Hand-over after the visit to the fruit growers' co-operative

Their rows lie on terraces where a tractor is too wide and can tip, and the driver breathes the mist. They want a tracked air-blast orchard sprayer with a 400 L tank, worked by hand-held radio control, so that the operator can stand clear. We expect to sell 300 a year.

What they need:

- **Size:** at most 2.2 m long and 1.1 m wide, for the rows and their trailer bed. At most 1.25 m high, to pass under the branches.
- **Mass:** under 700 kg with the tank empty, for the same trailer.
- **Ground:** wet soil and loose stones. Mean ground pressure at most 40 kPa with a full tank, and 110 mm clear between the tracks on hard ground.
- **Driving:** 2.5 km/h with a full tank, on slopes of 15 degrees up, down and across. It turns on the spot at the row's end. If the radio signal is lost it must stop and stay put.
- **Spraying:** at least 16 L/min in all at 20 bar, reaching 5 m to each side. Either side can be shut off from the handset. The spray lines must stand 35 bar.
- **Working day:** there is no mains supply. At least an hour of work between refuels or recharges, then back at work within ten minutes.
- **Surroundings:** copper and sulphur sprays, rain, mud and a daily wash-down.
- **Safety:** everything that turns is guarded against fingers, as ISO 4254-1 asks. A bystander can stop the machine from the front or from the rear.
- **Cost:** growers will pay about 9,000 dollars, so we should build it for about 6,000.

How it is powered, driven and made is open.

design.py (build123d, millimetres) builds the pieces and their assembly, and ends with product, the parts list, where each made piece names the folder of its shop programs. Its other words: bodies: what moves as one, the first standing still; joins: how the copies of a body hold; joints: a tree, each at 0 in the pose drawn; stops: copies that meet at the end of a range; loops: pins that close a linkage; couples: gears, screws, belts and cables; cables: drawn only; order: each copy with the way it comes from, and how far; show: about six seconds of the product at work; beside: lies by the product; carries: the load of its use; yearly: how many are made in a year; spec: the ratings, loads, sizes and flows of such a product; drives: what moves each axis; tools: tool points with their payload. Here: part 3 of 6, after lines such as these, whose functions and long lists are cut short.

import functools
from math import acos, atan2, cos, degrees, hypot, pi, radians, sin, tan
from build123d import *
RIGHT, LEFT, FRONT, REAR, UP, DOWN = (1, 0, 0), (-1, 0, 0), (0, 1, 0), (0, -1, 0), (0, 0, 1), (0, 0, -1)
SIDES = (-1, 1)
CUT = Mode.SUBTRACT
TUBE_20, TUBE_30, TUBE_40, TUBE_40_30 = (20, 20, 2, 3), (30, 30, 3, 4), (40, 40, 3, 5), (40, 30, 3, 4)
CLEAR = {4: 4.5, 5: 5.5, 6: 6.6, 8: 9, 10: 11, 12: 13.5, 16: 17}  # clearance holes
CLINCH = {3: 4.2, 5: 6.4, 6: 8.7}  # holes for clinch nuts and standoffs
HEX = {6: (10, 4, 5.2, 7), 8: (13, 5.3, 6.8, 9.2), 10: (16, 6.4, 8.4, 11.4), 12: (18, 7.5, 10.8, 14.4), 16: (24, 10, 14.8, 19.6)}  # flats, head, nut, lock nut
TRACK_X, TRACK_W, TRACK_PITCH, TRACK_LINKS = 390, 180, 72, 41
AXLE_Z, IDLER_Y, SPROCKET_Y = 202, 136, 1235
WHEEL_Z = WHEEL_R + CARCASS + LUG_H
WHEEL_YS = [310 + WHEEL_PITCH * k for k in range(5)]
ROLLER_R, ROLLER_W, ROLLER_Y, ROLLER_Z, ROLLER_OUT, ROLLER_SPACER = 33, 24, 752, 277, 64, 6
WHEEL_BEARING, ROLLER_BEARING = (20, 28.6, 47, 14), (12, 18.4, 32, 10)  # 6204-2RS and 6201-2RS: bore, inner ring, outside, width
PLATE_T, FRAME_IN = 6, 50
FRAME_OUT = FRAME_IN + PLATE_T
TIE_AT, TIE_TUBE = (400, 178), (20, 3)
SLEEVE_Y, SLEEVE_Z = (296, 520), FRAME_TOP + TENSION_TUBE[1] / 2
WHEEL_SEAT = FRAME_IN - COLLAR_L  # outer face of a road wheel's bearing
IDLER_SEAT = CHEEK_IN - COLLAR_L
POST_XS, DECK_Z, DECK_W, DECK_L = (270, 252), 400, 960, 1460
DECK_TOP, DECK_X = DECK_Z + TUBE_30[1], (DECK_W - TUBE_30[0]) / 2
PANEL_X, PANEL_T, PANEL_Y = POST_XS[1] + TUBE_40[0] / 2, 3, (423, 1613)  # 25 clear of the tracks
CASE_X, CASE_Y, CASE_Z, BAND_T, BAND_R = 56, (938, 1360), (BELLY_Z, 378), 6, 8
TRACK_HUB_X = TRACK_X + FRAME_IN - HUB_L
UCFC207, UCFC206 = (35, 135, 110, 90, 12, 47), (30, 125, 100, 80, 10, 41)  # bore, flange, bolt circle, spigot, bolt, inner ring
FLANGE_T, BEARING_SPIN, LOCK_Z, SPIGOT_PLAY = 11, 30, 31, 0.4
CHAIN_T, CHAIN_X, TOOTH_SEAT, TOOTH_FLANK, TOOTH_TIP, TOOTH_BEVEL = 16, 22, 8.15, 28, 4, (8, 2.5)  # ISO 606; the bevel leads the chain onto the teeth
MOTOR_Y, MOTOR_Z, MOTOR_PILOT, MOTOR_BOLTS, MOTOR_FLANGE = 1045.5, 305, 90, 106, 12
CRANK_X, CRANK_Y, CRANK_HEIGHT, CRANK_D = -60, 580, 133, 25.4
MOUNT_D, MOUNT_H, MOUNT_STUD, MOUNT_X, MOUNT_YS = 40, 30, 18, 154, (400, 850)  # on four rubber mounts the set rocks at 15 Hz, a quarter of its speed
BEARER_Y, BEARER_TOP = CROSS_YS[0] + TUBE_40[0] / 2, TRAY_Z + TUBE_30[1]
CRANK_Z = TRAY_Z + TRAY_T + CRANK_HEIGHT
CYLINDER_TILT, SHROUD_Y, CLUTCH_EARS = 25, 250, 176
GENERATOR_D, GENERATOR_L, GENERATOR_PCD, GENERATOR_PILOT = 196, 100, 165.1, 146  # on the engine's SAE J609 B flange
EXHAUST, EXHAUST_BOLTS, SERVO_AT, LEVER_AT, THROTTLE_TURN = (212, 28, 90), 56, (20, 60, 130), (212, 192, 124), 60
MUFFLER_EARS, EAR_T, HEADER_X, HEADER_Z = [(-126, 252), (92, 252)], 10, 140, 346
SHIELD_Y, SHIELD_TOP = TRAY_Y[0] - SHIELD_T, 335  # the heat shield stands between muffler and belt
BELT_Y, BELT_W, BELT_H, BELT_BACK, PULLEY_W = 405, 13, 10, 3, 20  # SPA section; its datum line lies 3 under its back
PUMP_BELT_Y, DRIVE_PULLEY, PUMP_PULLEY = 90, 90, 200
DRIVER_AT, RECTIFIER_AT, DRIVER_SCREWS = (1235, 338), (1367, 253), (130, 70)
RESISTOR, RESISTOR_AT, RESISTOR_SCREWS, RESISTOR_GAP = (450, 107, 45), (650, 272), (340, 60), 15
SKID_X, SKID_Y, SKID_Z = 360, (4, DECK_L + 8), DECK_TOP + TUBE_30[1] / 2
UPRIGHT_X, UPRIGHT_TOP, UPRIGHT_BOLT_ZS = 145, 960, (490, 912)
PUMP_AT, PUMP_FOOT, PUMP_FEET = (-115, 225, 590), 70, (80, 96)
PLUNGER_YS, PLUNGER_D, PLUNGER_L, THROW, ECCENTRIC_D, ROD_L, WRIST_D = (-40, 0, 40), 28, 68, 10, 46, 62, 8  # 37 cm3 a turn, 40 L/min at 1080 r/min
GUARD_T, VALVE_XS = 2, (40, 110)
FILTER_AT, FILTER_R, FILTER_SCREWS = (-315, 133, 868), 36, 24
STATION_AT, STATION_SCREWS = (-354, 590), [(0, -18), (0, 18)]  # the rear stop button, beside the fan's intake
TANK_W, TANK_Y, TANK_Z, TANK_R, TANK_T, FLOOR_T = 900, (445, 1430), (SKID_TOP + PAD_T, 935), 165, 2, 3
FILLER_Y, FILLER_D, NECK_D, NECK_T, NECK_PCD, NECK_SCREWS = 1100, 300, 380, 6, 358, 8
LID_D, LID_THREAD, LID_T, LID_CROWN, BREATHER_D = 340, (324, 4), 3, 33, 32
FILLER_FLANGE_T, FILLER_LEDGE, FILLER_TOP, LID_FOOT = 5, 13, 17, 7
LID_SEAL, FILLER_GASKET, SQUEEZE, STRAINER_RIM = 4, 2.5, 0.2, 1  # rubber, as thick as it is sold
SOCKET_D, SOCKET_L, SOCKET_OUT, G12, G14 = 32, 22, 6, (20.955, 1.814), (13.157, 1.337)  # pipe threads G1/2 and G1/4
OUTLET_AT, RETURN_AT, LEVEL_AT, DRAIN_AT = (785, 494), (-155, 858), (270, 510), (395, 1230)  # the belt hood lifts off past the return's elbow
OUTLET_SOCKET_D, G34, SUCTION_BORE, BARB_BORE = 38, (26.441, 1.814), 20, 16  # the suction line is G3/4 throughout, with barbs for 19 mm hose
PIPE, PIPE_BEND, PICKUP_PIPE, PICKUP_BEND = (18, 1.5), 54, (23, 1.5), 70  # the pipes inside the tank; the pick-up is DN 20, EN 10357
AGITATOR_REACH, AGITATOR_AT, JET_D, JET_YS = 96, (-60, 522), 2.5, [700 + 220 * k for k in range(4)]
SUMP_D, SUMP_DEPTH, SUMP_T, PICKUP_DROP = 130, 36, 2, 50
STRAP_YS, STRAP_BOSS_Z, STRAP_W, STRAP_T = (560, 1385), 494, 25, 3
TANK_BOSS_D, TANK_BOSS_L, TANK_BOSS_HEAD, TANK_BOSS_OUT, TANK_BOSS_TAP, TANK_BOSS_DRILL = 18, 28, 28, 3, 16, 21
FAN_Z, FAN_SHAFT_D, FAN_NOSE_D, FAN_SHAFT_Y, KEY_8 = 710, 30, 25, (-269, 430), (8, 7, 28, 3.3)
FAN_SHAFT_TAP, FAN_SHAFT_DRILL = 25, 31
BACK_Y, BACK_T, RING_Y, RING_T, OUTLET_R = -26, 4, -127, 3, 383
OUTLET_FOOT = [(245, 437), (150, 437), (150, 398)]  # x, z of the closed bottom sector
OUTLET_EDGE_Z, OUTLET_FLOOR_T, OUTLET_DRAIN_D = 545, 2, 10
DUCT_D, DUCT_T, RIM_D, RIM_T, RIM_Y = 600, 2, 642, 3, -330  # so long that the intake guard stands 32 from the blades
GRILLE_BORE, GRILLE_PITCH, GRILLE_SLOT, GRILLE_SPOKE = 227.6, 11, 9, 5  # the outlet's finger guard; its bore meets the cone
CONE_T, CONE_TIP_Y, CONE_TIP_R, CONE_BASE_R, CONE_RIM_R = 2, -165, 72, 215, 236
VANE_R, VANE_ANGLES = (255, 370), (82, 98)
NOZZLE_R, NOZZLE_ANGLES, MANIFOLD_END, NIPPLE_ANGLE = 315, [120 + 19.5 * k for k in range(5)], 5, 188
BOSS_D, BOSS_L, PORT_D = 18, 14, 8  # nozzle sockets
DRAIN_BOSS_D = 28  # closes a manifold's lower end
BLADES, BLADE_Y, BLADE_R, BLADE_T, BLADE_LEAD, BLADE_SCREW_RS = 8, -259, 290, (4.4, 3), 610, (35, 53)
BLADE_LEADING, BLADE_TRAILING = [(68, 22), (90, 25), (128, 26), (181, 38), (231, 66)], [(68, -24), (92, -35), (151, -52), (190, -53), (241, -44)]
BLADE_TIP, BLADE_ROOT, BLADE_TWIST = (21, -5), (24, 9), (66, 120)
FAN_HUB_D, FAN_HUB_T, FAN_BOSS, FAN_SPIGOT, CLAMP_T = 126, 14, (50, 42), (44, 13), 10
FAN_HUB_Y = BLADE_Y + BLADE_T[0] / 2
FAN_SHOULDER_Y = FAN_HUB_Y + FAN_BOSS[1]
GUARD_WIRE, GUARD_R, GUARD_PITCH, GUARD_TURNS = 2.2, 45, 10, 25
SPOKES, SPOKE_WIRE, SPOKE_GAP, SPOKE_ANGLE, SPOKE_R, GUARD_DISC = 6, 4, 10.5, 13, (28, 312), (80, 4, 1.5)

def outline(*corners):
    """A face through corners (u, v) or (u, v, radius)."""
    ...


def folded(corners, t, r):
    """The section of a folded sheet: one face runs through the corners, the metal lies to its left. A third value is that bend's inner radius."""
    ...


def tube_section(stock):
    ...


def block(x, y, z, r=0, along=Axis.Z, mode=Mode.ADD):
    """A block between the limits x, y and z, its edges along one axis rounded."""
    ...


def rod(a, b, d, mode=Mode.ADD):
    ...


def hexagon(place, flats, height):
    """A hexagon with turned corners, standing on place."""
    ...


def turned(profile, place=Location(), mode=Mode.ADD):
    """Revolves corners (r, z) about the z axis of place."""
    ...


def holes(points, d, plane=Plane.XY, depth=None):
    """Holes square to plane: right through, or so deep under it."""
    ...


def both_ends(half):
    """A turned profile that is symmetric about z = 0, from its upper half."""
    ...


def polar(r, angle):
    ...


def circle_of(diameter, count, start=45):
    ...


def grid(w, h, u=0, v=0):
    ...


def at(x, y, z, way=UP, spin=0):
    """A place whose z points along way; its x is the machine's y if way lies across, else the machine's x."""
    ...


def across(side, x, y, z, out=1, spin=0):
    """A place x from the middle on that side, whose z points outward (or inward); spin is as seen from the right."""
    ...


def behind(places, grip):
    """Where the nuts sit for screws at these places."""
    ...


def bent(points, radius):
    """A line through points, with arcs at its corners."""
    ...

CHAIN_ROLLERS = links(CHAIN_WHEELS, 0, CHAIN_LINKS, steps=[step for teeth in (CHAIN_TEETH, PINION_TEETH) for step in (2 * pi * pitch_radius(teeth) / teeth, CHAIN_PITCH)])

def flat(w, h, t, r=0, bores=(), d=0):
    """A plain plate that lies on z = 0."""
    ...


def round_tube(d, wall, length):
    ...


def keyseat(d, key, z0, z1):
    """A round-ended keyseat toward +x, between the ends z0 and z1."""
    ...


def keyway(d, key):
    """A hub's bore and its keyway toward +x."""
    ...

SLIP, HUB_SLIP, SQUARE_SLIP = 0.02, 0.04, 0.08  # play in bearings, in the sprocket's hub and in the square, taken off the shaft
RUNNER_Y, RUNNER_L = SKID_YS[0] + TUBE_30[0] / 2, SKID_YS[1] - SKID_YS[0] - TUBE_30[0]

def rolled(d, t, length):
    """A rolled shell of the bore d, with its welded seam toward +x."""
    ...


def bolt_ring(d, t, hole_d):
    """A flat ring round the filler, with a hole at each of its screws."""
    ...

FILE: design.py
def make_filler_ring():
    """The lid screws onto its collar, and the strainer hangs on its ledge."""
    r, collar = FILLER_D / 2, LID_THREAD[0] / 2
    with BuildPart() as part:
        add(bolt_ring(NECK_D - 4, FILLER_FLANGE_T, CLEAR[6]))
        turned([(r, 0), (collar, 0), (collar, FILLER_TOP), (r + 5, FILLER_TOP), (r + 5, FILLER_LEDGE), (r, FILLER_LEDGE)])
    return part.part


LID_UNDER = FILLER_TOP + LID_SEAL * (1 - SQUEEZE)


def make_tank_lid():
    """Screw lid with a ribbed rim."""
    r, inside = LID_D / 2 - 2, [(LID_THREAD[0] / 2 - 16, LID_UNDER), (60, LID_CROWN), (BREATHER_D / 2 + 0.25, LID_CROWN)]
    with BuildPart() as part:
        turned([(r, LID_FOOT), (LID_THREAD[0] / 2, LID_FOOT), (LID_THREAD[0] / 2, LID_UNDER), *inside, *[(u, v + LID_T) for u, v in inside[::-1]], (r, LID_UNDER + LID_T, 3)])
        for u, v in circle_of(2 * r, 24):
            rod((u, v, LID_FOOT), (u, v, LID_UNDER), 4)
    return part.part


def make_lid_seal():
    return round_tube(LID_THREAD[0] - 1, 6, LID_SEAL)


def make_breather():
    with BuildPart() as part:
        turned([(0, -12), (BREATHER_D / 2, -12), (BREATHER_D / 2, 0), (60, 0), (60, 5), (48, 7), (45, 19, 8), (20, 24, 60), (0, 24)])
    return part.part


def make_strainer():
    """Basket that hangs in the filler by its rim."""
    r = FILLER_D / 2  # its mesh is drawn closed
    with BuildPart() as part:
        turned([(0, -200), (r - 30, -200), (r - 1, 0), (r + 4, 0), (r + 4, STRAINER_RIM), (r - 3, STRAINER_RIM), (r - 32, -198), (0, -198)])
    return part.part


SOCKET_TAP, SOCKET_CORE, OUTLET_CORE, SOCKET_FLOOR, SOCKET_BORE = 15, 19.1, 24.6, 3, 15


def socket_profile(d, thread_d, core, bore):
    """Corners (r, z) of a socket that is welded into the tank, from its mouth inward."""
    return [(thread_d / 2, 0), (d / 2 - 1, 0), (d / 2, -1), (d / 2, -SOCKET_L), (bore / 2, -SOCKET_L), (bore / 2, SOCKET_FLOOR - SOCKET_L),
            (core / 2, SOCKET_FLOOR - SOCKET_L), (core / 2, -SOCKET_TAP), (thread_d / 2, -SOCKET_TAP)]


SOCKET, OUTLET_SOCKET = socket_profile(SOCKET_D, G12[0], SOCKET_CORE, SOCKET_BORE), socket_profile(OUTLET_SOCKET_D, G34[0], OUTLET_CORE, SUCTION_BORE)


def make_tank_socket():
    with BuildPart() as part:  # G1/2
        turned(SOCKET)
    return part.part


def make_outlet_socket():
    with BuildPart() as part:  # G3/4
        turned(OUTLET_SOCKET)
    return part.part


def blind_thread(d, core, depth, drilled):
    """Corners (r, z) of a tapped blind hole, from its mouth to the drill's point."""
    return [(d / 2, 0), (d / 2, -depth), (core / 2, -depth), (core / 2, core / 2 * tan(radians(20)) - drilled), (0, -drilled)]


def make_tank_boss():
    r, head = TANK_BOSS_D / 2, TANK_BOSS_HEAD / 2
    with BuildPart() as part:
        turned([*blind_thread(8, 6.8, TANK_BOSS_TAP, TANK_BOSS_DRILL), (0, -TANK_BOSS_L), (r, -TANK_BOSS_L), (r, -TANK_BOSS_OUT), (head, -TANK_BOSS_OUT), (head, 0)])
    return part.part


def pipe(stock, radius, *corners):
    """A pipe inside the tank, from the end of its socket."""
    with BuildSketch(Plane((0, 0, 0), z_dir=corners[0])) as section:
        Circle(stock[0] / 2)
        Circle(stock[0] / 2 - stock[1], mode=CUT)
    sweep(section.sketch, bent([(0, 0, 0), *corners], radius))


AGITATOR_Y, PICKUP_L = TANK_Y[0] - SOCKET_OUT + SOCKET_L, TANK_W / 2 + SOCKET_OUT - SOCKET_L
AGITATOR_L, AGITATOR_SHIFT, AGITATOR_DROP = TANK_Y[1] - TANK_T - AGITATOR_Y, AGITATOR_AT[0] - RETURN_AT[0], RETURN_AT[1] - AGITATOR_AT[1]


def make_agitator():
    """Leads the pump's surplus along the floor to eight jets, which sweep it on both sides of the baffle; the front wall closes its end."""
    with BuildPart() as part:
        pipe(PIPE, PIPE_BEND, (0, AGITATOR_REACH, 0), (AGITATOR_SHIFT, AGITATOR_REACH, -AGITATOR_DROP), (AGITATOR_SHIFT, AGITATOR_L, -AGITATOR_DROP))
        holes([(y - AGITATOR_Y, -AGITATOR_DROP) for y in JET_YS], JET_D, Plane.YZ)
    return part.part


def make_pickup_pipe():
    """Draws from the bottom of the sump."""
    with BuildPart() as part:
        pipe(PICKUP_PIPE, PICKUP_BEND, (PICKUP_L - PICKUP_DROP, 0, 0), (PICKUP_L, 0, -PICKUP_DROP))
    return part.part


STRAP_BOLT_Z = DECK_Z + TUBE_30[1] / 2


def make_tank_strap():
    """Drawn for the right side."""
    x, step = TANK_W / 2 + TANK_BOSS_OUT, DECK_TOP + 6
    with BuildPart() as part:
        extrude(Plane.XZ * folded([(x, STRAP_BOSS_Z + 16), (x, step), (DECK_W / 2, step), (DECK_W / 2, DECK_Z + 1)], STRAP_T, 3), STRAP_W / 2, both=True)
        with BuildSketch(Plane.YZ):  # crossed slots take up what the weldments stray
            for z, angle in ((STRAP_BOSS_Z, 90), (STRAP_BOLT_Z, 0)):
                with Locations((0, z)):
                    SlotCenterToCenter(5, CLEAR[8], rotation=angle)
        extrude(amount=DECK_W, mode=CUT)
    return part.part


# ---- Fan housing: drawn as seen from behind, about the fan's axis, z toward the rear

def outlet_plate(t, bore):
    foot = [(OUTLET_R, 0), (OUTLET_R, OUTLET_EDGE_Z - FAN_Z, 20), *[(x, z - FAN_Z, 3) for x, z in OUTLET_FOOT]]
    with BuildSketch() as sketch:
        with BuildLine():
            CenterArc((0, 0), OUTLET_R, 0, 180)
            Line((-OUTLET_R, 0), (OUTLET_R, 0))
        make_face()
        add(outline(*foot, *[(-x, *rest) for x, *rest in foot[::-1]]))
        Circle(bore / 2, mode=CUT)
    extrude(sketch.sketch, t)


NOZZLE_SPOTS = NOZZLE_ANGLES + [180 - a for a in NOZZLE_ANGLES]
UPRIGHT_BOLTS = [(side * UPRIGHT_X, z - FAN_Z) for side in SIDES for z in UPRIGHT_BOLT_ZS]
OUTLET_GAP = BACK_Y - BACK_T - RING_Y


def make_back_plate():
    with BuildPart() as part:
        outlet_plate(BACK_T, 130)  # the hole lies within the shaft guard
        holes([polar(NOZZLE_R, a) for a in NOZZLE_SPOTS], 15)
        holes(UPRIGHT_BOLTS, CLEAR[10])
        holes([(0, -CONE_BASE_R)], OUTLET_DRAIN_D)  # drains the inside of the cone at its lowest point
    return part.part


def make_ring_plate():
    """Between duct and cone it is a grille, which keeps hands off the blades."""
    with BuildPart() as part:
        outlet_plate(RING_T, GRILLE_BORE)
        with BuildSketch():
            for r in range(DUCT_D // 2, 130, -GRILLE_PITCH):
                Circle(r)
                Circle(r - GRILLE_SLOT, mode=CUT)
            for angle in range(0, 180, 30):
                Rectangle(DUCT_D + 10, GRILLE_SPOKE, rotation=angle, mode=CUT)
        extrude(amount=RING_T, mode=CUT)
        holes([(STATION_AT[0] + u, STATION_AT[1] - FAN_Z + v) for u, v in STATION_SCREWS], CLEAR[6])
    return part.part


def make_outlet_floor():
    half = [(OUTLET_R - 3, OUTLET_EDGE_Z + 3 - FAN_Z), *[(x - 2, z + 3 - FAN_Z) for x, z in OUTLET_FOOT]]
    with BuildPart() as part:
        extrude(folded([(-x, z) for x, z in half] + half[::-1], OUTLET_FLOOR_T, 2), OUTLET_GAP)
        holes([(0, OUTLET_GAP / 2)], OUTLET_DRAIN_D, Plane.XZ)  # drains spray and wash water
    return part.part


def make_outlet_vane():
    return flat(VANE_R[1] - VANE_R[0], OUTLET_GAP, RING_T)


DUCT_L = RING_Y - RING_T - RIM_Y - 2 * RIM_T
GUARD_BOLTS = circle_of(2 * SPOKE_R[1], SPOKES, SPOKE_ANGLE)


def make_duct():
    return rolled(DUCT_D, DUCT_T, DUCT_L)


def make_duct_flange():
    """Both ends of the duct have the same holes."""
    with BuildPart() as part:
        add(round_tube(RIM_D, (RIM_D - DUCT_D) / 2, RIM_T))
        holes(GUARD_BOLTS, CLEAR[6])
    return part.part


def make_duct_rim():
    return make_duct_flange()


CONE_H = BACK_Y - BACK_T - CONE_TIP_Y
CONE_INSIDE = [(0, CONE_H - CONE_T), (CONE_TIP_R, CONE_H - CONE_T, 10), (CONE_BASE_R, 0, 10), (CONE_RIM_R, 0)]
CONE_SECTION = folded(CONE_INSIDE, CONE_T, 10)


def make_cone():
    with BuildPart() as part:  # turns the air outward and carries the rear bearing
        revolve(Plane.XZ * CONE_SECTION, Axis.Z)
        holes([(0, 0)], UCFC206[3] + SPIGOT_PLAY)
        holes(circle_of(UCFC206[2], 4), CLEAR[10])
    return part.part


MANIFOLD_SPAN = NOZZLE_ANGLES[-1] - NOZZLE_ANGLES[0] + 2 * MANIFOLD_END
MANIFOLD_MID = (NOZZLE_ANGLES[0] + NOZZLE_ANGLES[-1]) / 2
NIPPLE_ANGLES = [side * (NIPPLE_ANGLE - MANIFOLD_MID) for side in SIDES]
MANIFOLD_Y = BACK_Y + BOSS_L + TUBE_20[1] / 2


def make_manifold():
    """An arc of square tube, symmetric about x: five ports to the rear; to the front an inlet below, and a vent above for draining and flushing."""
    with BuildPart() as part:
        revolve(Rot(0, 0, -MANIFOLD_SPAN / 2) * (Plane.XZ * Pos(NOZZLE_R, 0) * tube_section(TUBE_20)), Axis.Z, MANIFOLD_SPAN)
        holes([polar(NOZZLE_R, a - MANIFOLD_MID) for a in NOZZLE_ANGLES], PORT_D, Plane.XY.offset(TUBE_20[1] / 2), TUBE_20[2] + 1)
        holes([polar(NOZZLE_R, a) for a in NIPPLE_ANGLES], PORT_D, Plane.XY.offset(-TUBE_20[1] / 2 + TUBE_20[2] + 1), TUBE_20[2] + 1)
    return part.part


def make_manifold_cap():
    return flat(*TUBE_20)


def make_drain_socket():
    """At the manifold's lowest point."""
    return round_tube(DRAIN_BOSS_D, (DRAIN_BOSS_D - G14[0]) / 2, BOSS_L)  # G1/4


def make_nozzle_socket():
    return round_tube(BOSS_D, (BOSS_D - G14[0]) / 2, BOSS_L)  # G1/4


SPINDLE_D, SWIVEL_Z, SPINDLE_TOP, JET_Z = 12, (8, 46), 54, 37


def make_nozzle_stud():
    """Its G1/4 stem draws the manifold's socket tight to the back plate, wherever the thread ends; its spindle carries the swivel."""
    with BuildPart() as part:
        rod((0, 0, -BACK_T - 10), (0, 0, 0), G14[0])
        hexagon(Location(), 20, SWIVEL_Z[0])
        rod((0, 0, 0), (0, 0, SPINDLE_TOP), SPINDLE_D)
        rod((0, 0, -BACK_T - 10), (0, 0, JET_Z + 3), 6, CUT)
        holes([(0, JET_Z)], 5, Plane.YZ)
    return part.part


def make_nozzle_body():
    """Swivel with a drip stop, its spray head toward +x. A groove round the spindle feeds it at any angle."""
    (z0, z1), r = SWIVEL_Z, SPINDLE_D / 2 + 0.05
    with BuildPart() as part:
        turned([(0, z0), (9.5, z0), (9.5, 26), (13, 28), (13, z1), (0, z1)])
        turned([(0, 0), (7, 0), (7, 30), (9, 32), (9, 44), (0, 44)], at(0, 0, JET_Z, RIGHT))
        turned([(0, 0), (7, 0), (7, 22), (11, 24), (11, 38, 4), (0, 38)], at(0, 0, 16, RIGHT))
        turned([(0, z0), (r, z0), (r, JET_Z - 4), (10, JET_Z - 4), (10, JET_Z + 4), (r, JET_Z + 4), (r, z1), (0, z1)], mode=CUT)
        rod((0, 0, JET_Z), (44, 0, JET_Z), 5, CUT)
    return part.part


def make_nozzle_nut():
    """Cap nut: slackened, it lets the swivel be aimed; tight, it clamps it between its two sealing faces."""
    with BuildPart() as part:
        hexagon(Pos(0, 0, SWIVEL_Z[1]), 17, 12)
        rod((0, 0, SWIVEL_Z[1]), (0, 0, SPINDLE_TOP + 1.5), SPINDLE_D, CUT)
    return part.part


def make_nozzle_cap():
    """With its 1.2 mm ceramic disc."""
    with BuildPart() as part:
        turned([(0.6, 44), (12, 44), (12, 48), (10, 48), (10, 51), (13, 51), (13, 59, 1.5), (5, 59), (0.6, 55)], at(0, 0, JET_Z, RIGHT))
    return part.part


ELBOW_PORT = at(21, 0, 11, RIGHT)


def make_hose_tail():
    """Elbow with two male G1/4 ends, the free one toward +x."""
    with BuildPart() as part:
        rod((0, 0, -10), (0, 0, 0), G14[0])
        block((-9, 9), (-9, 9), (0, 20), 3)
        rod((0, 0, 11), ELBOW_PORT.position, G14[0])
        rod((0, 0, -10), (0, 0, 13), 6, CUT)
        rod((0, 0, 11), ELBOW_PORT.position, 6, CUT)
    return part.part


PRESSURE_HOSE, END_NUT, FERRULE = (8.5, 12), 10, (6, 20)  # bore and outside; the nut's thread; where the hose is gripped


def make_hose_end():
    """G1/4 swivel nut that seats on its port at z = 0, with the nipple and ferrule that are crimped to the hose."""
    (bore, d), (z0, z1) = PRESSURE_HOSE, FERRULE
    with BuildPart() as part:
        hexagon(Pos(0, 0, -END_NUT), 17, END_NUT + 4)
        rod((0, 0, 4), (0, 0, z1), d + 3)
        turned([(0, -END_NUT), (G14[0] / 2, -END_NUT), (G14[0] / 2, 0), (3, 0), (3, z1), (0, z1)], mode=CUT)
        turned([(bore / 2, z0), (d / 2, z0), (d / 2, z1), (bore / 2, z1)], mode=CUT)
    return part.part


def make_plug(d, length, flats):
    with BuildPart() as part:
        rod((0, 0, -length), (0, 0, 0), d)
        hexagon(Location(), flats, 6)
    return part.part


# ---- Impeller and guard, z toward the rear

def blade_height(x, y):
    """The blade's mid-surface: flat at the clamped root, then twisting into a helix."""
    f = min(max((x - BLADE_TWIST[0]) / (BLADE_TWIST[1] - BLADE_TWIST[0]), 0), 1)
    return f * f * (3 - 2 * f) * BLADE_LEAD * atan2(y, x) / (2 * pi)


def blade_layer(low, high):
    """What lies between two surfaces over the blade's plan; low and high give their heights at (x, y)."""
    sections = []
    for x in range(BLADE_TWIST[0], BLADE_R + 30, 9):
        ys = [-x * 0.2 - 34 + k * (x * 0.62 + 48) / 8 for k in range(9)]
        under, over = ([Vector(x, y, height(x, y)) for y in ys] for height in (low, high))
        even = list(range(9))
        sections.append(Wire([Edge.make_spline(under, parameters=even), Edge.make_line(under[-1], over[-1]), Edge.make_spline(over[::-1], parameters=even), Edge.make_line(over[0], under[0])]))
    return Solid.make_loft(sections)


def blade_half(x):
    """Half the blade's thickness, which tapers to the tip."""
    return (BLADE_T[0] + (BLADE_T[1] - BLADE_T[0]) * (max(x - BLADE_TWIST[0], 0) / (BLADE_R - BLADE_TWIST[0])) ** 2) / 2


def blade_plan():
    (x, y), tips = BLADE_ROOT, [polar(BLADE_R, a) for a in BLADE_TIP]
    with BuildSketch() as sketch:
        with BuildLine():
            Polyline(BLADE_LEADING[0], (x + 34, y + 12), (x, y), (x, -y), (x + 34, -y - 13), BLADE_TRAILING[0])
            Spline(*BLADE_TRAILING, tips[1])
            RadiusArc(tips[1], tips[0], -BLADE_R)
            Spline(*BLADE_LEADING, tips[0])
        make_face()
    return sketch.sketch


@functools.cache
def make_blade():
    with BuildPart() as part:
        add(blade_layer(lambda x, y: blade_height(x, y) - blade_half(x), lambda x, y: blade_height(x, y) + blade_half(x)))
        block((0, BLADE_TWIST[0]), (-40, 40), (-BLADE_T[0] / 2, BLADE_T[0] / 2))
        extrude(blade_plan(), 100, both=True, mode=Mode.INTERSECT)
        holes([(r, 0) for r in BLADE_SCREW_RS], CLEAR[6])
    return part.part


BLADE_SCREWS = [spot for r in BLADE_SCREW_RS for spot in circle_of(2 * r, BLADES, 0)]


def make_fan_hub():
    (boss, z0), (spigot, z1), r = (FAN_BOSS[0] / 2, -FAN_BOSS[1]), (FAN_SPIGOT[0] / 2, FAN_SPIGOT[1]), FAN_NOSE_D / 2
    with BuildPart() as part:
        turned([(r + 0.5, z0), (boss - 0.5, z0), (boss, z0 + 0.5), (boss, -FAN_HUB_T), (FAN_HUB_D / 2, -FAN_HUB_T), (FAN_HUB_D / 2, 0), (spigot, 0), (spigot, z1 - 0.5), (spigot - 0.5, z1),
                (r + 0.5, z1), (r, z1 - 0.5), (r, z0 + 0.5)])
        keyway(FAN_NOSE_D, KEY_8)
        holes(BLADE_SCREWS, 6)
    return part.part


def make_clamp_disc():
    with BuildPart() as part:
        add(round_tube(FAN_HUB_D, (FAN_HUB_D - FAN_SPIGOT[0] - 0.4) / 2, CLAMP_T))
        holes(BLADE_SCREWS, CLEAR[6])
    return part.part


FAN_NOSE_Y = FAN_HUB_Y - FAN_SPIGOT[1]
FAN_KEY_YS = (FAN_SHAFT_Y[0] + 34, PUMP_BELT_Y + 7, BELT_Y + 7)


def make_fan_shaft():
    """Along z, toward the front."""
    r, nose, (z0, z1) = (FAN_SHAFT_D - SLIP) / 2, (FAN_NOSE_D - SLIP) / 2, FAN_SHAFT_Y
    with BuildPart() as part:
        turned([(0, z0), (nose - 1, z0), (nose, z0 + 1), (nose, FAN_SHOULDER_Y), (r - 0.5, FAN_SHOULDER_Y), (r, FAN_SHOULDER_Y + 0.5), (r, z1 - 1), (r - 1, z1), (0, z1)])
        for d, y in zip((FAN_NOSE_D, FAN_SHAFT_D, FAN_SHAFT_D), FAN_KEY_YS):
            keyseat(d, KEY_8, y - KEY_8[2] / 2, y + KEY_8[2] / 2)
        turned([(0, 0), *blind_thread(10, 8.5, FAN_SHAFT_TAP, FAN_SHAFT_DRILL)], at(0, 0, z0, DOWN), CUT)
    return part.part


GUARD_RADII = [GUARD_R + k * GUARD_PITCH / 2 for k in range(2 * GUARD_TURNS + 1)]


def make_guard_wire():
    """The rings of the guard, rolled as one flat coil of half circles."""
    with BuildLine() as path:
        for k, r in enumerate(GUARD_RADII):
            CenterArc((GUARD_PITCH / 4 * (-1) ** (k + 1), 0), r, 180 * k, 180)
    with BuildPart() as part:
        with BuildSketch(Plane.XZ):
            with Locations((GUARD_R - GUARD_PITCH / 4, 0)):
                Circle(GUARD_WIRE / 2)
        sweep(path=path.wire())
    return part.part


def make_guard_spoke():
    """A hairpin along x, whose eye takes the screw."""
    (r0, r1), half = SPOKE_R, SPOKE_GAP / 2
    with BuildLine() as path:
        Line((r0, -half), (r1, -half))
        CenterArc((r1, 0), half, -90, 180)
        Line((r1, half), (r0, half))
    with BuildPart() as part:
        with BuildSketch(Plane.YZ.offset(r0)):
            with Locations((-half, 0)):
                Circle(SPOKE_WIRE / 2)
        sweep(path=path.wire())
    return part.part


def make_guard_disc():
    d, bore, t = GUARD_DISC
    return round_tube(d, (d - bore) / 2, t)


# ---- Three-plunger pump, about its crank; the head lies to the left

def make_pump_case():
    with BuildPart() as part:
        turned(both_ends([(12.2, 88), (34, 88), (38, 76), (38, 68), (56, 68, 8)]), at(0, 0, 0, FRONT))
        block((-95, 0), (-60, 60), (-36, 36), 14, Axis.X)
        block((-56, 56), (-62, 62), (-PUMP_FOOT, -PUMP_FOOT + 14), 8)
        block((-26, 26), (-55, 55), (-PUMP_FOOT + 5, -40))
        for y in PLUNGER_YS:
            rod((-115, y, 0), (-90, y, 0), 34)
            turned([(0, 30), (4, 30), (4, 44), (10, 46), (10, 58, 3), (0, 58)], Pos(-78, y, 0))  # grease cups
            rod((-115, y, 0), (0, y, 0), PLUNGER_D + 0.1, CUT)
        rod((-25, 0, 45), (-25, 0, 68), 22)  # oil plug
        rod((0, -60, 0), (0, 60, 0), 96, CUT)  # oil bath
        holes([(0, 0)], 24.4, Plane.XZ)
        holes(grid(*PUMP_FEET), 10, Plane.XY.offset(14 - PUMP_FOOT), 14)
    return part.part


ECCENTRICS = [Vector(u, y, v) for y, (u, v) in zip(PLUNGER_YS, circle_of(2 * THROW, 3, 90))]
WRIST_PINS = [Vector(e.X - (ROD_L ** 2 - e.Z ** 2) ** 0.5, e.Y, 0) for e in ECCENTRICS]


def make_pump_crank():
    """Along z, toward the rear; its end is 24 across, with a key."""
    end = PUMP_AT[1] - PUMP_BELT_Y + PULLEY_W / 2
    with BuildPart() as part:
        rod((0, 0, -86), (0, 0, end), 24)
        block((8, 15), (-4, 4), (end - 32, end - 2))
        for e in ECCENTRICS:
            turned(both_ends([(0, 9), (ECCENTRIC_D / 2 + 2, 9), (ECCENTRIC_D / 2 + 2, 6.2), (ECCENTRIC_D / 2, 6.2)]), Pos(e.X, e.Z, -e.Y))
    return part.part


def make_pump_rod():
    """From its eccentric along x to the wrist pin."""
    with BuildPart() as part:
        with BuildSketch():
            Circle(ECCENTRIC_D / 2 + 6)
            with Locations((ROD_L / 2, 0)):
                Rectangle(ROD_L, 10)
            with Locations((ROD_L, 0)):
                Circle(WRIST_D)
                Circle(WRIST_D / 2 + 0.05, mode=CUT)
            Circle(ECCENTRIC_D / 2 + 0.05, mode=CUT)
        extrude(amount=6, both=True)
    return part.part


def make_pump_plunger():
    """About its wrist pin."""
    with BuildPart() as part:
        rod((WRIST_D, 0, 0), (-PLUNGER_L, 0, 0), PLUNGER_D)
        block((-WRIST_D - 1, WRIST_D), (-6.2, 6.2), (-PLUNGER_D, PLUNGER_D), mode=CUT)
        rod((0, -7, 0), (0, 7, 0), WRIST_D)
    return part.part


SUCTION, DELIVERY, RELIEF = (-184, 80, -3), (-176, 32, 40), (-145, 140, 72)  # the tips of the pump's ports
CHAMBER, GALLERY_X, GALLERY_Z, REGULATOR_Y, COCK_Y = (-138, 52), -145, 40, 101, -6


def make_pump_head():
    x, y, z = SUCTION
    gallery = Vector(GALLERY_X, 0, GALLERY_Z)
    cock, regulator = gallery + Vector(0, COCK_Y, 0), gallery + Vector(0, REGULATOR_Y, 0)
    elbow, relief = (DELIVERY[0], COCK_Y, GALLERY_Z), (GALLERY_X, REGULATOR_Y, RELIEF[2])
    with BuildPart() as part:
        block((-168, -115), (-62, 62), (-27, 27), 12, Axis.Y)
        with BuildSketch(Plane.XZ.offset(-40)):  # suction chamber
            with Locations((x, z)):
                RegularPolygon(17, 8, major_radius=False, rotation=22.5)
        extrude(amount=100)
        block((x, -160), (-60, 50), (z - 12, z + 12))
        hexagon(at(x, 40, z, FRONT), 34, 16)
        rod((x, 50, z), SUCTION, 19)
        hexagon(at(x - 16, -44, z, LEFT), 14, 8)
        rod((x, -44, z), (x - 19, -44, z), 20)  # the drain screw's boss
        block((-166, -117), (-64, 64), (z - 1.5, z + 1.5))  # rib at the forging's parting
        rod(gallery - Vector(0, 58, 0), gallery + Vector(0, 118, 0), 30)  # delivery chamber
        hexagon(at(GALLERY_X, -58, GALLERY_Z, REAR), 34, 18)
        for v in PLUNGER_YS:
            rod((GALLERY_X, v, 20), (GALLERY_X, v, GALLERY_Z), 34)
        rod(cock, elbow, 18)  # outlet cock
        turned([(0, -15), (9.5, -15), (9.5, 4), (11, 4), (11, 20), (G14[0] / 2, 20), (G14[0] / 2, DELIVERY[1]), (0, DELIVERY[1])], at(DELIVERY[0], 0, GALLERY_Z, FRONT))
        turned([(0, 118), (11, 118), (11, 134), (8, 134), (8, 150), (11, 150), (11, 162), (0, 162)], at(*gallery, FRONT))  # spare cock
        turned([(0, 0), (16, 0), (16, 46), (12, 50), (0, 50)], Pos(regulator))
        rod(relief, RELIEF, 10)
        turned([(0, 45), (14, 45), (14, 62), (26, 72), (26, 80), (0, 80)], Pos(*CHAMBER, 0))
        hexagon(Pos(*CHAMBER, 56), 32, 10)
        rod((-150, -42, 45), (-150, -42, 58), 12)

        rod((x, -48, z), SUCTION, 15, CUT)  # passages
        for v in PLUNGER_YS:
            rod((-115, v, 0), (-156, v, 0), PLUNGER_D + 0.1, CUT)
            rod((-150, v, z), (x, v, z), 12, CUT)
            rod((GALLERY_X - 3, v, 0), (GALLERY_X - 3, v, GALLERY_Z), 10, CUT)
        rod(gallery - Vector(0, 50, 0), gallery + Vector(0, 110, 0), 18, CUT)
        rod((*CHAMBER, GALLERY_Z), (*CHAMBER, 80), 8, CUT)
        rod(cock, elbow, 8, CUT)
        rod(Vector(elbow) - Vector(0, 5, 0), DELIVERY, 6, CUT)
        rod(regulator, regulator + Vector(0, 0, 50), 12, CUT)
        rod(relief, RELIEF, 7, CUT)
    return part.part


def make_air_chamber():
    with BuildPart() as part:
        turned([(4, 80), (27, 80), (27, 174, 18), (0, 174), (0, 171), (24, 171, 15), (24, 86), (4, 86)], Pos(*CHAMBER, 0))
    return part.part


def make_regulator_stem():
    """Its piston shuts the way back to the tank until the set pressure lifts it."""
    with BuildPart() as part:
        turned([(0, 56), (6, 56), (6, 90), (10, 90), (10, 104), (7, 106), (7, 152), (4, 152), (4, 176), (0, 176)], Pos(GALLERY_X, REGULATOR_Y, 0))
    return part.part


def make_regulator_knob():
    with BuildPart() as part:
        with BuildSketch(Plane.XY.offset(176)):
            with Locations((GALLERY_X, REGULATOR_Y)):
                Circle(18)
                with PolarLocations(17, 6):
                    Circle(6)
        extrude(amount=14)
    return part.part


def make_regulator_lever():
    """The wing that locks the regulator's setting."""
    with BuildPart() as part:
        with BuildSketch(Plane.XY.offset(158)):
            with Locations((GALLERY_X, REGULATOR_Y)):
                SlotOverall(30, 6)
                Circle(8)
                Circle(4, mode=CUT)
        extrude(amount=8)
    return part.part


def make_cock_handle():
    with BuildPart() as part:
        rod((DELIVERY[0], 12, 50.5), (DELIVERY[0], 12, 58), 10)
        block((DELIVERY[0] - 5, DELIVERY[0] + 5), (6, 48), (55, 61), 4)
        add(make_pump_head(), mode=CUT)
    return part.part


GAUGE = at(-140, -42, 80, LEFT)


def make_gauge_case():
    with BuildPart() as part:
        turned([(0, 0), (22, 0, 4), (22, 24), (24, 24), (24, 29, 1), (20, 29), (20, 25), (0, 25)], GAUGE)
    return part.part


def make_gauge_dial():
    with BuildPart() as part:
        with BuildSketch(Plane(GAUGE).offset(25)):
            Circle(20)
            with PolarLocations(16, 11, start_angle=135, angular_range=297):
                Rectangle(5, 1, mode=CUT)
            SlotOverall(26, 2.4, rotation=40, mode=CUT)
        extrude(amount=1)
    return part.part


# ---- Filter, valves and hoses

def on_barb(place, start, end):
    """Two points along a barb whose axis is the z of place."""
    return [(place * Pos(0, 0, z)).position for z in (start, end)]


FILTER_TAILS = [Pos(0, 104, 0) * Rot(0, 195, 0), Pos(0, -98, 0) * Rot(0, 210, 0)]  # inlet and outlet; z runs along the barb


def make_filter_head():
    with BuildPart() as part:
        turned([(0, -32), (FILTER_R, -32), (FILTER_R, 22, 6), (0, 22)])
        block((0, FILTER_R), (-22, 22), (-18, 16))
        rod((0, -72, 0), (0, 72, 0), 34)
        for side in SIDES:
            with BuildSketch(Plane.XZ.offset(side * 56)):  # wing nuts
                Circle(21)
                with PolarLocations(21, 8):
                    Rectangle(6, 5)
            extrude(amount=11, both=True)
        for tail in FILTER_TAILS:
            end = tail.position + Vector(0, 6 if tail.position.Y > 0 else -6, 0)
            rod((0, 0, 0), end + (end - tail.position), 24)
            turned([(0, 0), (9.5, 0), (9.5, 42), (0, 42)], tail)
        holes([(side * FILTER_SCREWS / 2, 0) for side in SIDES], 6, Plane.YZ.offset(FILTER_R), 16)

        for tail, y in zip(FILTER_TAILS, (24, 0)):  # the inlet opens round the screen, the outlet inside it
            with Locations(tail.position):
                Sphere(SUCTION_BORE / 2 + 0.5, mode=CUT)
            rod(*on_barb(tail, 0, 42), BARB_BORE, CUT)
            rod(tail.position, (0, y, 0), SUCTION_BORE, CUT)
            rod((0, y, 11), (0, y, -28), SUCTION_BORE + 0.5, CUT)
        turned([(0, -32), (12, -32), (12, -14), (0, -14)], mode=CUT)
        turned([(21, -32), (28, -32), (28, -14), (21, -14)], mode=CUT)
    return part.part


def make_filter_nut():
    with BuildPart() as part:
        with BuildSketch(Plane.XY.offset(-58)):
            Circle(FILTER_R - 1.5)
            with PolarLocations(FILTER_R - 1.5, 24, start_angle=7.5):
                Circle(1.5)
            Circle(28, mode=CUT)
        extrude(amount=26)
    return part.part


def make_filter_bowl():
    with BuildPart() as part:
        turned([(0, -136), (30, -136, 8), (34, -58), (31, -58), (27, -133, 5), (0, -133)])
        for angle in range(0, 360, 45):  # grip ribs
            extrude(Rot(0, 0, angle) * (Plane.XZ * outline((29.5, -124), (32.5, -124), (35.5, -62), (32.5, -62))), 1, both=True)
    return part.part


def make_filter_screen():
    """The cage that carries the mesh."""
    with BuildPart() as part:
        turned([(18, -133), (20, -133), (20, -32), (18, -32)])
        for z in (-125, -95, -65):
            turned([(19, z), (21.5, z), (21.5, z + 4), (19, z + 4)])
            with Locations((0, 0, z + 17)), PolarLocations(19, 6):
                Box(8, 9, 20, mode=CUT)
    return part.part

OUTLET_SIZE, DRAIN_SIZE = (G34[0], 16, SUCTION_BORE, BARB_BORE, 32), (G12[0], 12, 15, 15, 26)  # ball valves: thread, ball's radius, bore, barb's bore, flats
BALL_STEM, STOP_LUG = 8, 30


def ball_at(size):
    """The middle of a valve's ball; z runs along its stem."""
    return at(0, 0, size[1] + 3, FRONT)


def valve_tail(size, hand=1):
    """z runs along the valve's barb."""
    return Pos(ball_at(size).position) * Rot(0, -90 * hand, 0) * Rot(-14, 0, 0)


OUTLET_TAIL = valve_tail(OUTLET_SIZE)


def stop_sector(ball, r, z0, z1, angle, mode=Mode.ADD):
    """A sector round the ball's stem."""
    add(Solid.revolve(Plane.XZ * outline((0, z0), (r, z0), (r, z1), (0, z1)), angle, Axis.Z).moved(ball), mode=mode)


def valve_body(size):
    (thread_d, r, bore, barb_bore, flats), ball, tail = size, ball_at(size), valve_tail(size)
    top = ball.position.Z + r + 2
    with BuildPart() as part:
        rod((0, 0, -14), (0, 0, 0), thread_d)
        turned([(0, 0), (r + 2, 0), (r + 2, top, 6), (0, top)])
        hexagon(tail * Pos(0, 0, 8), flats, 16)
        turned([(0, 0), (9, 0), (9, 31.5), (0, 31.5)], ball)
        rod(*on_barb(tail, 0, 50), 19)

        with Locations(ball):
            Sphere(r + 0.05, mode=CUT)
        rod((0, 0, -14), ball.position, bore, CUT)
        rod(*on_barb(tail, 0, 21), bore, CUT)
        rod(*on_barb(tail, 21, 50), barb_bore, CUT)
        rod(*on_barb(ball, 0, 32), BALL_STEM + 0.1, CUT)
        stop_sector(ball, 7.7, 26.8, 32, STOP_LUG + 90, CUT)
    return part.part


def valve_ball(size):
    """Open as drawn; its lug stops the quarter turn both ways."""
    (r, bore), ball = size[1:3], ball_at(size)
    z = ball.position.Z
    with BuildPart() as part:
        with Locations(ball):
            Sphere(r)
        turned([(0, 0), (BALL_STEM / 2, 0), (BALL_STEM / 2, 32), (2, 32), (2, 40), (4, 40), (4, 43), (0, 43)], ball)
        block((-2.5, 2.5), (32, 40), (z - 2.5, z + 2.5))
        stop_sector(ball, 7.5, 27, 31.5, STOP_LUG)
        with Locations(ball):
            Sphere(bore / 2 + 0.3, mode=CUT)
        for way in (DOWN, LEFT):
            rod(ball.position, ball.position + Vector(way) * (r + 1), bore, CUT)
    return part.part


def valve_handle(size):
    z = ball_at(size).position.Z
    with BuildPart() as part:
        block((-24, 10), (32, 40), (z - 6, z + 6), 3, Axis.Y)
        add(valve_ball(size), mode=CUT)
    return part.part


def make_outlet_valve():
    """G3/4 angle ball valve; on the left wall its barb points to the rear and a little down."""
    return valve_body(OUTLET_SIZE)


def make_outlet_ball():
    return valve_ball(OUTLET_SIZE)


def make_valve_handle():
    return valve_handle(OUTLET_SIZE)


def mirrored(piece):
    with BuildPart() as part:
        mirror(piece, Plane.YZ)
    return part.part


def make_drain_valve():
    """Such a valve in G1/2 and of the other hand, so that under the tank's floor its barb points forward and its handle outward."""
    return mirrored(valve_body(DRAIN_SIZE))


def make_drain_ball():
    return mirrored(valve_ball(DRAIN_SIZE))


def make_drain_handle():
    return mirrored(valve_handle(DRAIN_SIZE))


def make_return_tail():
    """G1/2 elbow for 10 mm hose, its barb toward -x."""
    with BuildPart() as part:
        rod((0, 0, -14), (0, 0, 0), G12[0])
        hexagon(Location(), 24, 8)
        turned([(0, 8), (10, 8), (10, 31, 4), (0, 31)])
        rod((0, 0, 20), (-36, 0, 20), 10)
        rod((0, 0, -14), (0, 0, 25), 12, CUT)
        rod((0, 0, 20), (-36, 0, 20), 7, CUT)
    return part.part


def make_float_switch():
    with BuildPart() as part:
        rod((0, 0, -14), (0, 0, 0), G12[0])
        hexagon(Location(), 24, 9)
        rod((0, 0, -85), (0, 0, -14), 13)
    return part.part


VALVE_AT, VALVE_DEPTH = (sum(VALVE_XS) / 2, RUNNER_Y, SKID_Z), 50
VALVE_INLET, VALVE_OUTLETS = (-62, 14, 32), [(x, 62, 32) for x in (-24, 24)]  # the tips of its G1/4 ports
SPOOLS, SPOOL_D, SPOOL_L, SPOOL_LIFT, VALVE_BORE = [Vector(x, 25, z - 5) for x, _, z in VALVE_OUTLETS], 10, 48, 8, 6


def make_section_valves():
    """Brass block with two 12 V solenoid valves, one for each side."""
    with BuildPart() as part:
        block((-50, 50), (0, VALVE_DEPTH), (-14, 45), 4)
        rod((-50, *VALVE_INLET[1:]), VALVE_INLET, G14[0])
        for x, y, z in VALVE_OUTLETS:
            rod((x, VALVE_DEPTH, z), (x, y, z), G14[0])
            turned([(0, 45), (9, 45), (9, 51), (19, 51), (19, 97, 3), (0, 97)], Pos(x, 25, 0))
        block((-30, 44), (38, 68), (58, 92), 4, Axis.Y)  # terminal box
        holes([(x - VALVE_AT[0], 0) for x in VALVE_XS], CLEAR[8], Plane.XZ)
        rod(VALVE_INLET, (30, *VALVE_INLET[1:]), VALVE_BORE, CUT)
        for outlet, spool in zip(VALVE_OUTLETS, SPOOLS):
            rod((spool.X, *VALVE_INLET[1:]), outlet, VALVE_BORE - 0.5, CUT)
            rod(spool, spool + Vector(0, 0, SPOOL_L + SPOOL_LIFT), SPOOL_D + 0.06, CUT)
    return part.part


def make_valve_spool():
    """Shut as drawn; the coil lifts it clear of the port."""
    return round_tube(SPOOL_D, 4, SPOOL_L)


def hose(points, radius, bore, d, ribs=0):
    """A hose through points; a suction hose has ribs at that pitch."""
    path = bent(points, radius)
    steps = 2 * round(path.length / ribs) if ribs else 0
    with BuildPart() as part:
        start = Plane(points[0], z_dir=Vector(points[1]) - Vector(points[0]))
        if ribs:
            rings, across_way = [], start.x_dir
            for k in range(steps + 1):
                way = path % (k / steps)
                across_way -= way * across_way.dot(way)
                rings.append(Wire.make_circle(d / 2 + k % 2, Plane(path @ (k / steps), x_dir=across_way, z_dir=way)))
            add(Solid.make_loft(rings, ruled=True))
        else:
            sweep(start * Face(Wire.make_circle(d / 2)), path)
        sweep(start * Face(Wire.make_circle(bore / 2)), path, mode=CUT)
    return part.part


PUMP, FILTER = Vector(PUMP_AT), Vector(FILTER_AT)
OUTLET_VALVE = at(-TANK_W / 2 - SOCKET_OUT, *OUTLET_AT, LEFT)
RETURN_TAIL = at(RETURN_AT[0], TANK_Y[0] - SOCKET_OUT, RETURN_AT[1], REAR, 40)
HOSE_TAILS = [at(side * x, MANIFOLD_Y + TUBE_20[1] / 2 + BOSS_L, FAN_Z + z, FRONT, 90) for side in SIDES for x, z in [polar(NOZZLE_R, 180 - NIPPLE_ANGLE)]]
HOSE_ENDS = [at(*(PUMP + Vector(DELIVERY)), FRONT), Pos(VALVE_AT) * at(*VALVE_INLET, LEFT),
             *[place for outlet, tail in zip(VALVE_OUTLETS, HOSE_TAILS) for place in (Pos(VALVE_AT) * at(*outlet, FRONT), tail * ELBOW_PORT)]]
DRAIN = at(*DRAIN_AT, TANK_Z[0] + FLOOR_T - SOCKET_L, DOWN, -90)
DRAIN_TAIL = DRAIN * valve_tail(DRAIN_SIZE, -1)
OUTLET_BALL, DRAIN_BALL = OUTLET_VALVE * ball_at(OUTLET_SIZE), DRAIN * ball_at(DRAIN_SIZE)


def make_tank_hose():
    return hose([*on_barb(OUTLET_VALVE * OUTLET_TAIL, 24, 100), (-474, 640, 474), (-468, 440, 490), (-440, 335, 540), (-428, 255, 612), (-385, 240, 700), *on_barb(Pos(FILTER) * FILTER_TAILS[0], 95, 16)], 90, 19, 23, 8)


SUCTION_BEND = 50  # the least radius that its steel helix allows


def make_suction_hose():
    tip, r = PUMP + Vector(SUCTION), SUCTION_BEND
    loop_start = tip + Vector(0, r + 2, 0)
    return hose([*on_barb(Pos(FILTER) * FILTER_TAILS[1], 16, 112), (-388, 104, 698), (-396, 215, 625), loop_start + Vector(-2 * r - 2, 0, 2), loop_start, tip - Vector(0, 22, 0)], r, 19, 23, 8)


def make_drain_hose():
    """Ends ahead of the track, where a bucket stands under it."""
    return hose([*on_barb(DRAIN_TAIL, 24, 85), (425, 1490, 325)], 90, 19, 23, 8)


def make_return_hose():
    tip = PUMP + Vector(RELIEF)
    return hose([tip - Vector(0, 20, 0), tip + Vector(0, 62, 0), (-276, 430, 745), *on_barb(RETURN_TAIL * at(0, 0, 20, LEFT), 105, 13)], 36, 10, 14)


def make_pressure_hose():
    start, end = HOSE_ENDS[:2]
    return hose([*on_barb(start, FERRULE[0], 72), (-350, 300, 565), (-335, 228, 488), (-290, 160, 472), *on_barb(end, 280, FERRULE[0])], 36, *PRESSURE_HOSE)


def make_hose_clip(d):
    """A strip round a hose, drawn tight by pinching its ear."""
    with BuildPart() as part:
        with BuildSketch():
            for t, mode in ((0.7, Mode.ADD), (0, CUT)):
                Circle(d / 2 + t, mode=mode)
                with Locations((d / 2, 0)):
                    Rectangle(8 + 2 * t, 6 + 2 * t, mode=mode)
        extrude(amount=4.5, both=True)
    return part.part


def section_hose(k):
    start, end = on_barb(HOSE_ENDS[2 * k + 2], FERRULE[0], 58), on_barb(HOSE_ENDS[2 * k + 3], 64, FERRULE[0])
    return hose([*start, start[1] + Vector(0, 0, 100), (start[1].X + k * 60, 40, end[0].Z), *end], 36, *PRESSURE_HOSE)


def make_left_hose():
    return section_hose(0)


def make_right_hose():
    return section_hose(1)


# ---- Standard parts

def make_bolt(d, length):
    """ISO 4017"""
    with BuildPart() as part:
        hexagon(Location(), *HEX[d][:2])
        turned([(0, 0), (d / 2, 0), (d / 2, 0.6 - length), (d / 2 - 0.6, -length), (0, -length)])
    return part.part


def make_socket_screw(d, length, head, height, key, dome=False):
    """ISO 4762, or with a dome ISO 7380"""
    with BuildPart() as part:
        crown = [(head / 2, height * 0.15), (head * 0.42, height * 0.6), (key * 0.62, height)] if dome else [(head / 2, height * 0.9), (head * 0.45, height)]
        turned([(0, -length), (d / 2 - 0.5, -length), (d / 2, 0.5 - length), (d / 2, 0), (head / 2, 0), *crown, (0, height)])
        with BuildSketch(Plane.XY.offset(height)):
            RegularPolygon(key / 2, 6, major_radius=False)
        extrude(amount=-height * 0.55, mode=CUT)
    return part.part


def make_sunk_screw(d, length, head, key):
    """ISO 10642"""
    with BuildPart() as part:
        turned([(0, -length), (d * 0.4, -length), (d / 2, d * 0.1 - length), (d / 2, (d - head) / 2), (head / 2, 0), (0, 0)])
        with BuildSketch():
            RegularPolygon(key / 2, 6, major_radius=False)
        extrude(amount=-d * 0.44, mode=CUT)
    return part.part


def make_set_screw(d, length):
    """ISO 4026"""
    with BuildPart() as part:
        turned([(0, -length), (d / 2 - 0.6, -length), (d / 2, 0.6 - length), (d / 2, 0), (0, 0)])
        with BuildSketch():
            RegularPolygon(d / 4, 6, major_radius=False)
        extrude(amount=-length * 0.39, mode=CUT)
    return part.part


def make_nut(d, height=0):
    """ISO 4032, or with its height ISO 4035"""
    with BuildPart() as part:
        hexagon(Location(), HEX[d][0], height or HEX[d][2])
        holes([(0, 0)], d)
    return part.part


def make_lock_nut(d):
    """ISO 7040"""
    flats, _, nut, top = HEX[d]
    with BuildPart() as part:
        add(make_nut(d))
        turned([(d / 2, nut), (flats * 0.47, nut), (flats * 0.4, top), (d / 2, top)])
    return part.part


def make_washer(bore, d, t):
    return round_tube(d, (d - bore) / 2, t)


def make_clinch_nut(d, body, height):
    with BuildPart() as part:
        turned([(d / 2, -0.9), (CLINCH[d] / 2, -0.9), (CLINCH[d] / 2, 0), (body / 2, 0), (body / 2, height), (d / 2, height)])
    return part.part


def bearing_ring(bore, d, width):
    r, outside, w = bore / 2, d / 2, width
    with BuildPart() as part:
        turned([(r + 0.5, 0), (outside - 0.5, 0), (outside, 0.5), (outside, w - 0.5), (outside - 0.5, w), (r + 0.5, w), (r, w - 0.5), (r, 0.5)])
    return part.part


def make_inner_ring(size):
    return bearing_ring(size[0], size[1], size[3])


def make_outer_ring(size):
    return bearing_ring(size[1] + 0.6, size[2], size[3])


# ---- Places

def pair(x, y, z, out=1, spin=0):
    return [across(side, x, y, z, out, spin) for side in SIDES]


def plates(xs, y=0, z=0):
    """Places for plates that are drawn as seen from the right."""
    return [at(side * x, y, z, RIGHT) for side in SIDES for x in xs]


def axle_ends(ys, z, x):
    """Both ends of each axle, x from the middle of its track, looking outward."""
    return [at(side * TRACK_X + end * x, y, z, (end, 0, 0)) for side in SIDES for y in ys for end in SIDES]


def on(places, spots, z=0):
    """Each spot (u, v) on each place, z above it."""
    return [place * Pos(u, v, z) for place in places for u, v in spots]


def fan(y, spin=0):
    return at(0, y, FAN_Z, REAR, spin)


def radial(places, r, z):
    """A set screw's place, its top r from the axis."""
    return [place * Pos(r, 0, z) * Rot(0, 90 if r > 0 else -90, 0) for place in places]


MIDDLE = [(0, 0)]
WHEELS = [at(side * TRACK_X, y, WHEEL_Z, RIGHT) for side in SIDES for y in WHEEL_YS]
IDLERS = plates([TRACK_X], IDLER_Y, AXLE_Z)
WHEEL_BEARINGS = axle_ends(WHEEL_YS, WHEEL_Z, WHEEL_SEAT - WHEEL_BEARING[3]) + axle_ends([IDLER_Y], AXLE_Z, IDLER_SEAT - WHEEL_BEARING[3])
ROLLERS = pair(TRACK_X + ROLLER_OUT, ROLLER_Y, ROLLER_Z)
ROLLER_BEARINGS = [place * Pos(0, 0, -k * ROLLER_BEARING[3]) for place in ROLLERS for k in (2, 1)]
ADJUSTER_NUTS = [at(side * TRACK_X, SLEEVE_Y[1] + PLATE_T, SLEEVE_Z, FRONT) for side in SIDES]
TIE_BOLTS = pair(TRACK_X - FRAME_OUT, *TIE_AT, -1)
CHAIN_HUBS, TRACK_HUBS = (pair(x, SPROCKET_Y, AXLE_Z, 1, 90) for x in (CHAIN_X, TRACK_HUB_X))
BEARING_XS = (CASE_X + PLATE_T, TRACK_X + FRAME_OUT)
SHAFT_HOUSINGS = [across(side, x, SPROCKET_Y, AXLE_Z, 1, spin + 90 * (1 - side)) for side in SIDES for x, spin in zip(BEARING_XS, (0, BEARING_SPIN))]
SHAFT_RINGS = [across(side, x, SPROCKET_Y, AXLE_Z, 1, -90) for side in SIDES for x in BEARING_XS]
SHAFT_BEARING_BOLTS = on(SHAFT_HOUSINGS[1::2], circle_of(UCFC207[2], 4), FLANGE_T)
CASE_BOLTS = [housing * Rot(0, 0, angle) * Pos(UCFC207[2] / 2, 0, FLANGE_T) * Rot(0, 0, 30) for housing in SHAFT_HOUSINGS[::2] for angle in range(45, 360, 90)]
PINION_SPIN = min(CHAIN_ROLLERS, key=lambda link: link.position.X).orientation.Z
PINIONS = pair(CHAIN_X, MOTOR_Y, MOTOR_Z, 1, PINION_SPIN)
MOTORS = [across(side, BEARING_XS[0], MOTOR_Y, MOTOR_Z, 1, 90 * (1 - side)) for side in SIDES]
MOTOR_SCREWS = on(MOTORS, grid(MOTOR_BOLTS, MOTOR_BOLTS), MOTOR_FLANGE)
ENGINE, CRANK = Pos(CRANK_X, CRANK_Y, CRANK_Z), at(CRANK_X, CRANK_Y, CRANK_Z, REAR)
CLUTCH, SERVO = CRANK * Pos(0, 0, GENERATOR_L), ENGINE * Pos(SERVO_AT)
MOUNTS = [Pos(CRANK_X + side * MOUNT_X, y, BEARER_TOP) for side in SIDES for y in MOUNT_YS]
HORN, LEVER = SERVO * Pos(0, 10, 38) * Rot(0, 0, -THROTTLE_TURN / 2), ENGINE * Pos(LEVER_AT) * Rot(0, 0, 180 + THROTTLE_TURN / 2)
EXHAUST_SPOTS = circle_of(EXHAUST_BOLTS, 2, 90 + CYLINDER_TILT)
MUFFLER_BOLTS = [at(x, SHIELD_Y - EAR_T, z, REAR) for x, z in MUFFLER_EARS]
SERVO_SPOTS = [(0, side * 28) for side in SIDES]
FINNED = [*pair(PANEL_X, *DRIVER_AT, -1), across(-1, PANEL_X, *RECTIFIER_AT, -1, 90)]
RESISTOR_PLACE = across(-1, PANEL_X - RESISTOR_GAP, *RESISTOR_AT, -1)
RESISTOR_POSTS = on([RESISTOR_PLACE], grid(*RESISTOR_SCREWS), -RESISTOR_GAP)
PANEL_SCREWS = behind(on(FINNED, grid(*DRIVER_SCREWS)), PANEL_T)
